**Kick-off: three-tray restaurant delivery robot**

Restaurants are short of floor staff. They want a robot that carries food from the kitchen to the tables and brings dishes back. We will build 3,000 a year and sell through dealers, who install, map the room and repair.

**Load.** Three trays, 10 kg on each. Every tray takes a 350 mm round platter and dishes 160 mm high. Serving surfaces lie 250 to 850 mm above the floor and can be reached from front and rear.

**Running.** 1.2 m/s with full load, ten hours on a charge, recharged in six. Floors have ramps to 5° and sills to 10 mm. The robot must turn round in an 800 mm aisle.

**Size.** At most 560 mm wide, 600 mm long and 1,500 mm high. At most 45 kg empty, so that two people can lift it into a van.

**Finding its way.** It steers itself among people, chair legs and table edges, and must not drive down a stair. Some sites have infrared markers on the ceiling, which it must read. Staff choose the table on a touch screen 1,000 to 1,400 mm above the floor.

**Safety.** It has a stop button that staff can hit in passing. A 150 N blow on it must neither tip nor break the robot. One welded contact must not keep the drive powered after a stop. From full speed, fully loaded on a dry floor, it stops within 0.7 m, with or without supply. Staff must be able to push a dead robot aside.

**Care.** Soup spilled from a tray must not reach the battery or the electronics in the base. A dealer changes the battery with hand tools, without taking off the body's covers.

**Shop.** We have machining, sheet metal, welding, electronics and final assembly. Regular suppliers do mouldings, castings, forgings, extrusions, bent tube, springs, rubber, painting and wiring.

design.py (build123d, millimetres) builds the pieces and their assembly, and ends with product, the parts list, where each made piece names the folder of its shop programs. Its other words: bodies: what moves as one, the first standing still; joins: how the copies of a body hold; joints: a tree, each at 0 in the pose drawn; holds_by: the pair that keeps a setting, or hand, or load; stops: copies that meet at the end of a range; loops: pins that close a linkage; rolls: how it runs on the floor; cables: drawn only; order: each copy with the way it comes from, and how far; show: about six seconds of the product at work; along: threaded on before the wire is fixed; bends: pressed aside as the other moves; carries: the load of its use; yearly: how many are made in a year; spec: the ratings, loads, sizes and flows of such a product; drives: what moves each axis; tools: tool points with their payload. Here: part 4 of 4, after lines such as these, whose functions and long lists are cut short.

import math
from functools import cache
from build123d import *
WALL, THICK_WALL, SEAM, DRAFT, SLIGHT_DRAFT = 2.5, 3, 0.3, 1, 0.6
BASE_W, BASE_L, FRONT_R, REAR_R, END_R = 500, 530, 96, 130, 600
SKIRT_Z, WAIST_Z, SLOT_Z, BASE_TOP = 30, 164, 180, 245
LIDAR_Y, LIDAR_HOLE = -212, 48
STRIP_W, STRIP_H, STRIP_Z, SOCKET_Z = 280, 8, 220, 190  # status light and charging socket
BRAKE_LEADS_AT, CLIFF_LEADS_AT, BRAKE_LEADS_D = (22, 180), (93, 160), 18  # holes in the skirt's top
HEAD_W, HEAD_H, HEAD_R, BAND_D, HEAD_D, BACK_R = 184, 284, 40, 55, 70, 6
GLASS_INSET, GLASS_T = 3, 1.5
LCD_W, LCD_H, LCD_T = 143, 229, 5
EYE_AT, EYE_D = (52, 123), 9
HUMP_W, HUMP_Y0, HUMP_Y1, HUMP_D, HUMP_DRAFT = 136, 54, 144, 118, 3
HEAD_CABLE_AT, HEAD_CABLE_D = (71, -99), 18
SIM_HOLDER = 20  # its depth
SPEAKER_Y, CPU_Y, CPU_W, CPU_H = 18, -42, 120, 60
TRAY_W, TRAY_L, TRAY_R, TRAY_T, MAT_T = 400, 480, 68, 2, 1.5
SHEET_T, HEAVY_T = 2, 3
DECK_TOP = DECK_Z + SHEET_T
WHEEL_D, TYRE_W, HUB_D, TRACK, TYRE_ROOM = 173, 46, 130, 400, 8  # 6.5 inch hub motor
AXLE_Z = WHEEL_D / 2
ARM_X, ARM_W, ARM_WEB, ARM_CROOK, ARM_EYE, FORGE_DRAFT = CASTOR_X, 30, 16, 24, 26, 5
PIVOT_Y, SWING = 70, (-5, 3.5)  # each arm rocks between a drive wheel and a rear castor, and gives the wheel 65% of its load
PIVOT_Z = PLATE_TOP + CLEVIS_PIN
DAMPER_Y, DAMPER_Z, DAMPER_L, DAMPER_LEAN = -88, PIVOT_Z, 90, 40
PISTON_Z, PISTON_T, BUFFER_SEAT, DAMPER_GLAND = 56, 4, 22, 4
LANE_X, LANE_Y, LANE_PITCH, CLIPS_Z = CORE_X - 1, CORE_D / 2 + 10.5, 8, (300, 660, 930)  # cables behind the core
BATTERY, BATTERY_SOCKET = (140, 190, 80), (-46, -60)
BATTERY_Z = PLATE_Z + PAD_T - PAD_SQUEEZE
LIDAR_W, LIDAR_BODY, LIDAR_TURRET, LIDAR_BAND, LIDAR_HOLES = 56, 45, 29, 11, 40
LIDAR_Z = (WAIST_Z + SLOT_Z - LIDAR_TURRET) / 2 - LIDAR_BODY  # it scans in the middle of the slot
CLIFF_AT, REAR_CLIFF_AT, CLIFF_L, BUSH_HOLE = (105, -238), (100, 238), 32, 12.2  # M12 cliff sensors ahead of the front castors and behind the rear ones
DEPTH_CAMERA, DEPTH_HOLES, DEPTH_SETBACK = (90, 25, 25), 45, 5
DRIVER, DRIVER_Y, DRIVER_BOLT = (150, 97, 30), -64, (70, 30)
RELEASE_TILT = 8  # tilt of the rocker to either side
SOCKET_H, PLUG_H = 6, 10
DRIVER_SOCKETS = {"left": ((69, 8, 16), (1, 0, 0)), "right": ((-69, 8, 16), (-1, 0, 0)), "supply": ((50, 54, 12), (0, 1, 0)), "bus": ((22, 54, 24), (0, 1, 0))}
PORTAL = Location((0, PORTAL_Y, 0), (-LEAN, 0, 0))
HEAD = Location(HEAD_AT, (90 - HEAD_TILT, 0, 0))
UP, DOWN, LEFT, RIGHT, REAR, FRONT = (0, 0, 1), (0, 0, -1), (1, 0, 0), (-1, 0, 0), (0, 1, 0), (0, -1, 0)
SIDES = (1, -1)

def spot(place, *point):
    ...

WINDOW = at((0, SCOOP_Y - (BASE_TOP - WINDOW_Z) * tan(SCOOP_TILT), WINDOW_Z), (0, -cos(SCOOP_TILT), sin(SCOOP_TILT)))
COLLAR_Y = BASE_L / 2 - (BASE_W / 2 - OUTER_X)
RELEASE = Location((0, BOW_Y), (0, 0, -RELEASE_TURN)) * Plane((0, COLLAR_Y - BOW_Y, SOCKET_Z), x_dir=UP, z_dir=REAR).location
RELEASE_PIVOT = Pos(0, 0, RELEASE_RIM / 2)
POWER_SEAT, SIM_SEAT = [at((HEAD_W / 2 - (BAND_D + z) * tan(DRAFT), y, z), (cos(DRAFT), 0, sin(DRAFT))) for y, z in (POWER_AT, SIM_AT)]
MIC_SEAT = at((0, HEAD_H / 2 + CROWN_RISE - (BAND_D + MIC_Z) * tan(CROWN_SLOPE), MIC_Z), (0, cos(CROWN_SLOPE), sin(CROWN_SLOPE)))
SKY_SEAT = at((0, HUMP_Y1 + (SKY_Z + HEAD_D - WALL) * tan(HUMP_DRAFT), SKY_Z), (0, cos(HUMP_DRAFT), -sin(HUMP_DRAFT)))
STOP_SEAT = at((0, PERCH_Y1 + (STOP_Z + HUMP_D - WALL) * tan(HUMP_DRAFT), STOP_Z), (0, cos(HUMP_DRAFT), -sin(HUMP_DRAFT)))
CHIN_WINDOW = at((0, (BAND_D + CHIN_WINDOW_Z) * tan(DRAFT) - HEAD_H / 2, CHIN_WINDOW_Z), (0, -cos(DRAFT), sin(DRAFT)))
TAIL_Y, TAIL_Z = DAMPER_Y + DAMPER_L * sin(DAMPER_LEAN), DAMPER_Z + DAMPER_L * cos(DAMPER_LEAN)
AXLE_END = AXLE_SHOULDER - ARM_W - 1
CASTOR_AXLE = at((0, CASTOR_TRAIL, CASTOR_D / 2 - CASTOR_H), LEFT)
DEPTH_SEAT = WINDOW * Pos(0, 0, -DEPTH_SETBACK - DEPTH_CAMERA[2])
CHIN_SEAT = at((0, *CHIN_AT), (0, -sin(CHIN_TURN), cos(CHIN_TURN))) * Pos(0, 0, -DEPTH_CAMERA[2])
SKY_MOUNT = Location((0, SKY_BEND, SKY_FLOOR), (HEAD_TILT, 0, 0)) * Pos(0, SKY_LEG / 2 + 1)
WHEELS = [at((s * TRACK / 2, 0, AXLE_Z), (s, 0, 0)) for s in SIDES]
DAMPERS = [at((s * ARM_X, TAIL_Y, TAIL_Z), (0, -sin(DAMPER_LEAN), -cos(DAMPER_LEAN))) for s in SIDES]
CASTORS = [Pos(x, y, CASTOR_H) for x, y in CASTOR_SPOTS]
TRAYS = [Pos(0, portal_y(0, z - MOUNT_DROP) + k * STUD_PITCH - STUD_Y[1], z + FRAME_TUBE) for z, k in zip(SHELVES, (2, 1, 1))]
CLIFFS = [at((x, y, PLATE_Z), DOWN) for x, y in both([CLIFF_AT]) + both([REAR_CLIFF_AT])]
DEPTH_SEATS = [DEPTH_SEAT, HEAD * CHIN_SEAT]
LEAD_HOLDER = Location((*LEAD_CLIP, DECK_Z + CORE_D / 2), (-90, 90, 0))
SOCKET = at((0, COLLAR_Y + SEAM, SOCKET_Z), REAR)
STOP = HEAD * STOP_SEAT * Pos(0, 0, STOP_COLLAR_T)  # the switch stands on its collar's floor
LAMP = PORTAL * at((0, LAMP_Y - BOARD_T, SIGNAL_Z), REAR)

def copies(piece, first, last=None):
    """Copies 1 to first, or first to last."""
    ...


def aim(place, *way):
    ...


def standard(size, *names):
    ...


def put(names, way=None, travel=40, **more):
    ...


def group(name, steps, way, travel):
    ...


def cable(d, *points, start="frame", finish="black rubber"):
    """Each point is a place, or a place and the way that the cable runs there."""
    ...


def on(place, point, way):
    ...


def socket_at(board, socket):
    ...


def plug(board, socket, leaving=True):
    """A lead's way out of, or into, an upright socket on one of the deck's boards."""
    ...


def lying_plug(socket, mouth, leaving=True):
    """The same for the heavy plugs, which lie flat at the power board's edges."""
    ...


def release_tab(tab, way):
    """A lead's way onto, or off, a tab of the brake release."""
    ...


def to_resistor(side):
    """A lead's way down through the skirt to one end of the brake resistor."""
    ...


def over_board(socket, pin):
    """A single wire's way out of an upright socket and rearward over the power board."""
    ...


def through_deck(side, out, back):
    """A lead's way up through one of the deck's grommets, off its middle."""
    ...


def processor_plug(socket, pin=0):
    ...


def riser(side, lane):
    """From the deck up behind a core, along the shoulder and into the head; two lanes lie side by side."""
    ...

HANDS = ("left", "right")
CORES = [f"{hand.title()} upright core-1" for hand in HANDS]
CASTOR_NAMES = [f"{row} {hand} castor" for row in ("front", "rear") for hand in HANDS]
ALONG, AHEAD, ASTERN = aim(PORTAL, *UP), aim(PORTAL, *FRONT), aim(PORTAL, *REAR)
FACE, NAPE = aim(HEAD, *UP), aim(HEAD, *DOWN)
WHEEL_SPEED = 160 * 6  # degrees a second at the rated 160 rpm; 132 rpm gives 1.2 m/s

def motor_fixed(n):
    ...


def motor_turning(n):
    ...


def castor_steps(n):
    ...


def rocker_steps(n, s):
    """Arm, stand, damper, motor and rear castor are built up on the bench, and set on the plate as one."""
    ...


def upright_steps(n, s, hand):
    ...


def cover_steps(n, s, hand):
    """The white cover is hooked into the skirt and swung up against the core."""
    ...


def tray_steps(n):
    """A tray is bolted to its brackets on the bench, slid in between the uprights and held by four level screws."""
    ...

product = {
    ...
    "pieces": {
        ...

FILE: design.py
        **standard("ISO7380 M5x8", "Head bracket screw"), **standard("ISO7380 M5x12", "Head mount screw"), **standard("ISO7380 M5x16", "Yoke screw"), **standard("ISO7380 M5x20", "Tray screw"),
        **standard("ISO7380 M4x10", "Battery lid screw", "Lidar bracket screw", "Resistor screw"), **standard("ISO7380 M4x8", "Earthing screw", "Box screw", "Driver screw", "Top cover screw"),
        **standard("ISO7380 M3x6", "Board screw", "Lidar screw", "Depth camera screw", "Ceiling camera screw"),
        **standard("TAPPING 2.9x9.5", "Camera bracket screw", "Brow screw", "Collar screw", "Rear cover screw", "Upright cover screw", "Arch cover screw",
                   "Lamp board screw", "Head screw", "Processor screw", "Ceiling bracket screw", "Floor bracket screw", "Hanger screw"),
        **standard("TAPPING 2.9x22", "Arch cap screw"),
    },
    "bodies": {
        "frame": ["Bottom plate-1"],
        **{f"{hand} arm": [f"Swing arm-{n}", f"Axle cap-{n}", f"Castor plate-{n + 2}", *copies("Castor screw", 4 * n + 5, 4 * n + 8),
                           *[c for p in ("Bush", "Axle screw") for c in copies(p, 4 * n - 3, 4 * n)], *motor_fixed(n)]
           for n, hand in enumerate(HANDS, 1)},
        **{f"{hand} wheel": motor_turning(n) for n, hand in enumerate(HANDS, 1)},
        **{f"{hand} damper": [f"Damper body-{n}"] for n, hand in enumerate(HANDS, 1)},
        **{f"{hand} damper rod": [f"Damper rod-{n}", f"Damper buffer-{n}", f"Pivot pin-{n + 2}", *copies("Pin clip", 2 * n + 3, 2 * n + 4)] for n, hand in enumerate(HANDS, 1)},
        **{f"{name} {part}": [f"Castor {part}-{n}"] for n, name in enumerate(CASTOR_NAMES, 1) for part in ("fork", "wheel")},
        "stop button": ["Stop button-1"], "power button": ["Power button-1"], "release rocker": ["Release rocker-1"],
    },

    # Screws in metal threads are patched with thread locker, or have a lock nut.
    "joins": [
        *[[nut, sheet, "press"] for sheet, nuts in {
            "Bottom plate-1": ["Earthing nut-1", *copies("Lidar bracket nut", 4), *copies("Resistor nut", 4), *copies("Spring pin", 4)],
            "Pipe grommet-1": ["Drain pipe-1"], "Battery box-1": copies("Box nut", 8), "Head bracket-1": copies("Head bracket nut", 8),
            "Castor beam-1": copies("Beam nut", 4) + copies("Castor nut", 8), "Deck-1": copies("Deck nut", 8) + copies("Foot nut", 4) + copies("Board standoff", 8),
            "Pivot stand-1": copies("Spring pin", 2), "Pivot stand-2": copies("Spring pin", 3, 4),
            **{core: [f"Spring pin-{n + 4}", *copies("Spring pin", 2 * n + 5, 2 * n + 6)] for n, core in enumerate(CORES, 1)},
            "Front top cover-1": copies("Well plug", 2), "Rear top cover-1": copies("Well plug", 3, 6),
            **{f"Foot bracket-{n}": copies("Core nut", 4 * n - 3, 4 * n) + copies("Spring pin", 2 * n + 5, 2 * n + 6) for n in (1, 2)},
            **{f"Swing arm-{n}": copies("Bush", 4 * n - 3, 4 * n) for n in (1, 2)},
            **{f"Tray-{n}": copies("Tray stud", 4 * n - 3, 4 * n) for n in (1, 2, 3)}}.items() for nut in nuts],
        *[[nut, CORES[k % 2], "crimp"] for k, nut in enumerate(copies("Rivet nut", 16))], *[[nut, "Arch yoke-1", "crimp"] for nut in copies("Yoke nut", 4)],
        *[[clip, CORES[k // 3], "glue"] for k, clip in enumerate(copies("Cable clip", 6))], ["Cable clip-7", "Deck-1", "glue"], ["Cover seal-1", "Rear top cover-1", "glue"],
        ["Battery pad-1", "Battery box-1", "glue"], ["Battery pad-2", "Battery lid-1", "glue"], ["Camera pane-1", "Brow-1", "glue"], ["Light strip-1", "Rear collar-1", "glue"],
        *[[lens, "Rear arch cover-1", "glue"] for lens in copies("Signal lens", 2)], ["Release switch-1", "Rear collar-1", "snap"],
        *[[part, "Head band-1", "glue"] for part in ("Cover glass-1", "Camera pane-2", "Front camera-1", "Microphone array-1", "SIM holder-1")], ["SIM cover-1", "Head band-1", "snap"],
        *[[part, "Head back-1", "glue"] for part in ("Speaker-1", "Ceiling camera pane-1")],
        *[[f"Mat-{n}", f"Tray-{n}", "rests"] for n in (1, 2, 3)], ["Platter-1", "Mat-3", "rests"], *[[bowl, "Platter-1", "rests"] for bowl in copies("Bowl", 6)],
    ],
    # The front castors stand on the frame, so the robot's whole weight resists braking or a push from behind. The floor holds each arm level; it rocks over a 10 sill or onto a 5 degree ramp.
    # The tyres carry half of the weight, empty or loaded. The dampers' eyes and strokes follow the arms; their buffers stiffen the frame against leaning back.
    "joints": [
        *[joint for s, hand, damper in zip(SIDES, HANDS, DAMPERS) for joint in (
            {"name": f"{hand} swing", "type": "hinge", "on": "frame", "moves": f"{hand} arm", "at": [s * ARM_X, PIVOT_Y, PIVOT_Z], "axis": LEFT, "range": list(SWING), "holds_by": "load"},
            {"name": f"{hand} wheel", "type": "hinge", "on": f"{hand} arm", "moves": f"{hand} wheel", "at": [s * TRACK / 2, 0, AXLE_Z], "axis": LEFT},
            {"name": f"{hand} damper eye", "type": "hinge", "on": "frame", "moves": f"{hand} damper", "at": [s * ARM_X, DAMPER_Y, DAMPER_Z], "axis": LEFT},
            {"name": f"{hand} damper stroke", "type": "slide", "on": f"{hand} damper", "moves": f"{hand} damper rod", "at": spot(damper, 0, 0, PISTON_Z), "axis": aim(damper, *DOWN)})],
        *[joint for c, name, carrier in zip(CASTORS, CASTOR_NAMES, ("frame", "frame", "left arm", "right arm")) for joint in (
            {"name": f"{name} swivel", "type": "hinge", "on": carrier, "moves": f"{name} fork", "at": c.position, "axis": UP},
            {"name": f"{name} wheel", "type": "hinge", "on": f"{name} fork", "moves": f"{name} wheel", "at": (c * CASTOR_AXLE).position, "axis": LEFT})],
        {"name": "stop button", "type": "slide", "on": "frame", "moves": "stop button", "at": spot(STOP, 0, 0, 5), "axis": aim(STOP, *DOWN), "range": [0, 4]},
        {"name": "brake release", "type": "hinge", "on": "frame", "moves": "release rocker", "at": (RELEASE * RELEASE_PIVOT).position, "axis": aim(RELEASE, *FRONT), "range": [0, 2 * RELEASE_TILT]},
        {"name": "power button", "type": "slide", "on": "frame", "moves": "power button", "at": (HEAD * POWER_SEAT).position, "axis": aim(HEAD * POWER_SEAT, *DOWN), "range": [0, 2.5]},
    ],
    "loops": [{"between": [f"{hand} damper rod", f"{hand} arm"], "at": [s * ARM_X, TAIL_Y, TAIL_Z], "axis": LEFT} for s, hand in zip(SIDES, HANDS)],
    "stops": [{"joint": f"{hand} swing", "at": end, "between": [f"Damper rod-{n}", f"Damper body-{n}"]} for n, hand in enumerate(HANDS, 1) for end in SWING],
    "bends": [[f"Damper buffer-{n}", f"Damper body-{n}"] for n in (1, 2)],
    "drives": [{"joint": f"{hand} wheel", "by": [f"Motor stator-{n}", f"Motor rotor-{n}"], "rated": 6, "peak": 18, "speed": WHEEL_SPEED} for n, hand in enumerate(HANDS, 1)],
    "rolls": {"along": FRONT, "wheels": [[f"{hand} wheel", f"Tyre-{n}"] for n, hand in enumerate(HANDS, 1)] + [[f"{name} wheel", f"Castor wheel-{n}"] for n, name in enumerate(CASTOR_NAMES, 1)]},
    "tools": [{"on": f"Tray-{n}", "at": spot(t, 0, 0, TRAY_T + MAT_T), "payload_kg": 10} for n, t in enumerate(TRAYS, 1)],
    "carries": [{"on": [f"Tray-{n}"], "newtons": 100} for n in (1, 2, 3)],
    # Rails. 25.9 V, 30 A: battery, through the fuse in the pack and the main fuse of the power board; the charger feeds it with 5 A through its own fuse and diodes.
    #   Drive 25.9 V, 24 A peak as set in the servo driver: from that rail through two relays in series, precharged through a resistor and watched for a welded contact.
    #   12 V, 3 A: converter on the power board, for the head.   5 V, 3 A: converter on the power board, for controller, lidar, cliff sensors and light strip.
    # Left and right hub motor (6 A, 18 A peak) with Hall sensors, encoder and thermistor: one channel each of the servo driver, by the motor's lead.
    #   The driver brakes and holds them. With the relays dropped, their own current brakes them through the brake release and the 100 W resistor on the bottom plate:
    #   15 A and 75 W where the loaded tyres skid, 25 W under a steady push of 100 N. There is no friction brake.
    # Brake release: one pole opens the resistor's circuit, so that staff can push the robot freely; the other keeps a drive relay dropped meanwhile.
    # Servo driver: drive lead from the power board, CAN lead from the control board.   Lidar, four cliff sensors and light strip: control board, one lead each.
    # Stop button: four-core lead in the right upright; each of its two contacts drops one relay at once, and the controller only watches.
    # Processor: 12 V lead in the right upright, CAN lead in the left.   Depth camera in the base: USB lead in the left upright, to the processor.
    # Power button: by way of the processor's board and the third core of its 12 V lead, to the on-off latch of the power board.
    # Display, floor, front and ceiling camera, microphones, speaker, SIM holder and turn signals: processor, one lead each.
    "cables": [
        *[cable(6, on(w, (0, 0, AXLE_END), DOWN), ((s * 106, -14, 122), UP), *through_deck(s, 4, -5), ((s * 103, -45, 219), (-s, -0.8, 0)),
                on(Pos(0, DRIVER_Y, DECK_TOP), DRIVER_SOCKETS[hand][0], (-s, 0, 0)), start=f"{hand} arm") for s, hand, w in zip(SIDES, HANDS, WHEELS)],  # motors
        cable(4.5, *[((*BATTERY_SOCKET, BATTERY_Z + BATTERY[2] + SOCKET_H + z), UP) for z in (0, 22)], ((-16, -62, 170), LEFT), ((40, -28, 172), REAR),
              *[on(LEAD_HOLDER, (LANE_PITCH / 2, LANE_Y, z), DOWN) for z in (12, -12)], ((-96, -9, 172), (-1, -0.6, 0)), through_deck(-1, 0, 5)[0],
              *lying_plug("battery", FRONT, False), finish="red plastic"),  # battery: flat twin 4 mm2, with slack to lower the pack
        cable(4.5, *lying_plug("drive", LEFT), ((DRIVER_SOCKETS["supply"][0][0], 20, 206), FRONT), on(Pos(0, DRIVER_Y, DECK_TOP), DRIVER_SOCKETS["supply"][0], FRONT),
              finish="red plastic"),  # drive supply, flat twin 4 mm2
        cable(3, *over_board("brake", -2.5), ((-20, 64, 230), REAR), ((-14, 130, 228), (0.4, 1, 0)), *release_tab(2, UP), finish="red plastic"),  # brake circuit, 2.5 mm2
        cable(3, *release_tab(0, DOWN), *to_resistor(1), finish="red plastic"),
        cable(3, *over_board("brake", 2.5), ((-2, 64, 229), REAR), (2, 135, 208), *to_resistor(-1)),
        *[cable(1.5, *over_board("release", pin), ((pin - 10, 110, 230), REAR), *release_tab(tab, UP)) for tab, pin in ((3, -1.25), (1, 1.25))],  # interlock of the brake release
        cable(4, *plug("control", "drive"), ((62, 38, 228), (-1, -0.2, 0)), (30, 22, 224), on(Pos(0, DRIVER_Y, DECK_TOP), DRIVER_SOCKETS["bus"][0], FRONT)),  # drive CAN
        cable(4, *plug("power", "link"), (36, 72, 229), *plug("control", "link", False)),  # board to board
        cable(4, ((0, LIDAR_Y + LIDAR_W / 2 + 6, LIDAR_Z + LIDAR_BODY - 12), REAR), (20, -70, 140), ((80, -18, 150), LEFT), *through_deck(1, -1, 7),
              ((116, 10, 227), REAR), *plug("control", "lidar", False)),  # lidar
        *[cable(3, on(cliff, (0, 0, -CLIFF_L), DOWN), (s * 80, -214, 122), ((s * 48, -150, 135), REAR), (66 + 6 * s, -54 + 10 * s, 146), *through_deck(1, *lane),
                ((142 + 10 * s, 15 + 5 * s, 218 - 6 * s), REAR), *plug("control", f"{hand} cliff", False))
          for s, hand, cliff, lane in zip(SIDES, HANDS, CLIFFS, ((6, 4), (-7, 0)))],  # cliff sensors
        *[cable(3, on(cliff, (0, 0, -CLIFF_L), DOWN), *bend, *[((CLIFF_LEADS_AT[0] + 4 * s, CLIFF_LEADS_AT[1], WAIST_Z + z), UP) for z in (-6, 4)],
                ((socket_at("control", f"{hand} rear cliff").X, 112, 222), FRONT), *plug("control", f"{hand} rear cliff", False))
          for s, hand, cliff, bend in zip(SIDES, HANDS, CLIFFS[2:], (
              [((98, 205, 130), (0, -1, 0.6))],
              [((-60, 226, 112), LEFT), ((40, 226, 116), LEFT), ((86, 200, 130), (0.2, -1, 0.5))]))],  # rear cliff sensors
        cable(5, on(SOCKET, (0, 0, -18.5), DOWN), (-35, 175, 200), (-100, 150, 206), *lying_plug("charger", REAR, False), finish="red plastic"),  # charger
        cable(3, ((62, COLLAR_Y - 9.4, STRIP_Z), FRONT), ((98, 112, 226), FRONT), *plug("control", "strip", False)),  # light strip
        cable(5, *plug("power", "head"), ((-155, 46, 230), (-1, -0.2, 0)), *riser(-1, 0), spot(HEAD, -57, -84, -26), processor_plug("power"), finish="red plastic"),  # head supply
        cable(4, *plug("power", "stop"), ((-152, 68, 226), (-1, -0.4, 0)), (-172, 52, 221), *riser(-1, 1), on(HEAD, (-68, -70, -24), REAR), spot(HEAD, -60, 20, -26),
              spot(HEAD, -18, 72, -48), on(HEAD, (-5, 78, -HUMP_D - 10), DOWN), on(STOP, (-4.4, 5, -34), UP), finish="yellow plastic"),  # stop button
        cable(5, *plug("control", "head"), ((149, 50, 231), (1, -0.2, 0)), *riser(1, 0), spot(HEAD, 50, -86, -22), processor_plug("data")),  # head CAN
        cable(4, on(DEPTH_SEAT, (DEPTH_CAMERA[0] / 2 + 8, 0, DEPTH_CAMERA[2] / 2), LEFT), ((78, -192, 220), REAR), (88, -125, 227), (140, -50, 226), (170, 24, 221),
              *riser(1, 1), spot(HEAD, 57, -79, -31), processor_plug("depth")),  # depth camera
        cable(3, on(HEAD * CHIN_SEAT, (DEPTH_CAMERA[0] / 2 + 8, 0, DEPTH_CAMERA[2] / 2), LEFT), spot(HEAD, 72, -112, -32), on(HEAD, (74, -80, -26), REAR), processor_plug("floor")),  # floor camera
        cable(3, on(LAMP, (0, 0, 0), DOWN), spot(PORTAL, -30, 6, 1064), on(HEAD, (6 - HEAD_CABLE_AT[0], HEAD_CABLE_AT[1], -HEAD_D - 15), UP),
              on(HEAD, (6 - HEAD_CABLE_AT[0], HEAD_CABLE_AT[1], -HEAD_D + 14), UP), spot(HEAD, -58, -74, -34), processor_plug("lamp")),  # turn signals
        cable(1, on(HEAD * SIM_SEAT, (0, 0, -WALL - SIM_HOLDER), DOWN), spot(HEAD, 55, -5, -30), processor_plug("sim")),  # SIM holder
        cable(1, on(HEAD, (0, 20, -GLASS_T - LCD_T - 3), DOWN), processor_plug("display")),  # display
        *[cable(1.2, on(HEAD, (3 * s, SPEAKER_Y + 16, WALL - HEAD_D + 9.3), UP), spot(HEAD, 5 + 3 * s, 8, -37), processor_plug("speaker", 2 * s)) for s in SIDES],  # speaker
        cable(2, on(HEAD * SKY_MOUNT, (0, 0, SHEET_T + 18), UP), spot(HEAD, -22, 85, -34), spot(HEAD, -26, 5, -33), processor_plug("sky")),  # ceiling camera
        cable(3, on(HEAD * MIC_SEAT, (0, 0, -WALL - 7), DOWN), spot(HEAD, -36, 85, -22), spot(HEAD, -42, 5, -26), processor_plug("microphones")),  # microphones
        cable(2, on(HEAD, (*EYE_AT, -GLASS_T - WALL - 6), DOWN), spot(HEAD, 42, 100, -26), spot(HEAD, 27, 5, -30), processor_plug("eye")),  # front camera
        cable(2, on(HEAD * POWER_SEAT, (0, 0, -33), DOWN), spot(HEAD, 44, 50, -33), spot(HEAD, 42, 0, -34), processor_plug("switch")),  # power button
    ],
    # Up to the battery lid, the plate is held in a turn-over fixture. The leads of motors, battery and sensors go up through the deck before the skirt goes on, those of the brake resistor and the rear cliff sensors through the skirt as it is lowered.
    # Each lead is laid and plugged in before the cover over it goes on; the steps leave that out
    "order": [
        put("Bottom plate-1"), put(["Earthing nut-1", *copies("Lidar bracket nut", 4)], UP), put("Static chain-1", DOWN), put("Earthing screw-1", DOWN),
        put(copies("Resistor nut", 4), DOWN), put("Brake resistor-1", UP), put(copies("Resistor screw", 4), UP),
        put(copies("Cliff sensor", 4), DOWN), put(copies("Cliff sensor nut", 4), UP),
        *group("castor beam", [put("Castor beam-1"), put(copies("Beam nut", 4) + copies("Castor nut", 8), UP), put(copies("Front skirt post", 2), UP), put(copies("Skirt post screw", 2), DOWN),
                               *castor_steps(1), *castor_steps(2)], UP, 120), put(copies("Beam screw", 4), DOWN),
        *rocker_steps(1, 1), *rocker_steps(2, -1),
        *group("battery box", [put("Battery box-1"), put([*copies("Box nut", 8), "Grommet-3"], UP, 100), put("Battery pad-1", DOWN, 100)], UP, 150), put(copies("Box screw", 4), DOWN),
        put(copies("Deck post", 8) + copies("Skirt post", 2), UP, 150), put(copies("Deck post screw", 8) + copies("Skirt post screw", 3, 4), DOWN),
        *group("lidar", [put("Lidar bracket-1"), put("Lidar-1", UP), put(copies("Lidar screw", 4), DOWN)], DOWN, 160), put(copies("Lidar bracket screw", 4), DOWN),
        put("Battery-1", DOWN, 130), *group("battery lid", [put("Battery lid-1"), put("Battery pad-2", UP)], DOWN, 50), put(copies("Battery lid screw", 4), DOWN, 50),
        *group("deck", [put("Deck-1"), put([*copies("Deck nut", 8), *copies("Foot nut", 4), *copies("Board standoff", 8), "Cable clip-7"], DOWN), put([*copies("Grommet", 2), "Pipe grommet-1"], UP),
                        put(["Servo driver-1", "Power board-1", "Control board-1", *copies("Cover post", 4)], UP), put(copies("Driver screw", 4) + copies("Board screw", 8), UP)], UP, 60),
        put(copies("Deck post screw", 9, 12), UP), put("Drain pipe-1", UP, 220),
        put("Skirt-1", UP, 220),
        put("Lidar hood-1", UP, 80), put(copies("Skirt washer", 4), UP), put(copies("Skirt screw", 4), UP),
        *group("depth camera", [put("Camera bracket-1"), put("Depth camera-1", aim(WINDOW, *UP)), put(copies("Depth camera screw", 2), aim(WINDOW, *DOWN))], UP, 60),
        put(copies("Camera bracket screw", 2), UP),
        *group("portal", [put("Arch yoke-1"), put(copies("Yoke nut", 4), AHEAD), *upright_steps(1, 1, "Left"), *upright_steps(2, -1, "Right"), put(copies("Yoke screw", 4), AHEAD),
                          *group("head bracket", [put("Head bracket-1"), put(copies("Head bracket nut", 4), ALONG), put(copies("Head bracket nut", 5, 8), NAPE)], ALONG, 90),
                          put(copies("Head bracket screw", 4), aim(PORTAL, *DOWN))], UP, 80),
        put(copies("Foot screw", 4) + copies("Deck post screw", 13, 16), UP),
        *group("brow", [put("Brow-1"), put("Camera pane-1", aim(WINDOW, *DOWN))], UP, 100), put(copies("Brow screw", 4), UP, 70),
        *cover_steps(1, 1, "Left"), *cover_steps(2, -1, "Right"),
        *group("collar", [put("Rear collar-1"), put("Light strip-1", FRONT), put("Charging socket-1", REAR), put("Charging socket nut-1", FRONT),
                          put(["Release switch-1", "Release rocker-1"], aim(RELEASE, *UP))], UP, 100), put(copies("Collar screw", 4), UP),
        put("Front top cover-1", path=[aim(PORTAL, 0, 0, 30), (0, -200, 0)]),
        {"group": "rear top cover", "steps": [put("Rear top cover-1"), put("Cover seal-1", in_place="wound")]}, put("@rear top cover", path=[aim(PORTAL, 0, 0, 100), (0, 200, 0)]),
        put(copies("Top cover screw", 4), UP), put(copies("Rear cover screw", 2), UP, 100), put(copies("Well plug", 6), UP),
        put("Arch cap-1", ALONG, 90), put(copies("Arch cap screw", 2), aim(PORTAL, *DOWN)),
        *group("head back", [put("Head back-1"), put("Ceiling camera pane-1", aim(HEAD * SKY_SEAT, *DOWN), 20), put("Speaker-1", FACE),
                             put("Stop collar-1", aim(STOP, *UP)), put(["Stop switch-1", "Stop button-1"], aim(STOP, *UP)),
                             *[put(part, path=[aim(STOP, 0, 0, -8), aim(HEAD, 0, 0, 110)]) for part in ("Stop switch nut-1", "Stop contacts-1")],
                             *group("ceiling camera", [put("Ceiling camera bracket-1"), put("Ceiling camera-1", FRONT), put(copies("Ceiling camera screw", 2), REAR)], FACE, 70),
                             put(copies("Ceiling bracket screw", 2), FACE, 70)], FACE, 60),
        put("Head plate-1", FACE, 70), put(copies("Head mount screw", 4), FACE), put("Processor module-1", FACE), put(copies("Processor screw", 4), FACE),
        *group("head front", [put("Head band-1"), put(["Cover glass-1", "Display-1"], FACE), put("Front camera-1", NAPE, 60), put("Microphone array-1", aim(HEAD * MIC_SEAT, *DOWN), 15),
                              put(["Power switch-1", "Power button-1", "SIM cover-1"], aim(HEAD * POWER_SEAT, *UP)), put(["Power switch nut-1", "SIM holder-1"], aim(HEAD * POWER_SEAT, *DOWN)),
                              put("Camera pane-2", aim(HEAD * CHIN_WINDOW, *DOWN), 10),
                              *group("floor camera", [put("Floor camera bracket-1"), put("Depth camera-2", aim(DEPTH_SEATS[1], *UP)),
                                                      put(copies("Depth camera screw", 3, 4), aim(DEPTH_SEATS[1], *DOWN))], NAPE, 60),
                              put(copies("Floor bracket screw", 2), NAPE, 60)], FACE, 70),
        put(copies("Head screw", 6), NAPE, 70),
        *group("rear arch cover", [put("Rear arch cover-1"), put(copies("Signal lens", 2), AHEAD, 50), put("Lamp board-1", AHEAD, 50), put(copies("Lamp board screw", 2), AHEAD, 50)], ASTERN, 90),
        put(copies("Arch cover screw", 5, 6), ASTERN), put("Front arch cover-1", AHEAD, 120), put(copies("Arch cover screw", 4), ASTERN, 90),
        *tray_steps(1), *tray_steps(2), *tray_steps(3), put("Platter-1", UP), put(copies("Bowl", 6), UP),
    ],
    "show": [{"move": {"power button": 2.5}, "seconds": 0.2}, {"move": {"power button": 0}, "seconds": 0.2}, {"light": True, "seconds": 0.3},
             {"move": {"roll": 900}, "seconds": 2.4}, {"light": True, "seconds": 0.7},
             {"move": {"roll": 800, **{f"{name} swivel": 180 for name in CASTOR_NAMES}}, "seconds": 0.8}, {"move": {"roll": 0}, "seconds": 1.8}],
    "spec": {"size": [BASE_W, BASE_L, 1320], "grams": 38000, "volts": 25.9, "watts": 66, "run_hours": 10,
             "loads": [{"on": "Head back-1", "newtons": 150, "way": aim(STOP, *DOWN), "at": (HEAD * STOP_SEAT).position}]},  # a blow on the stop button
}
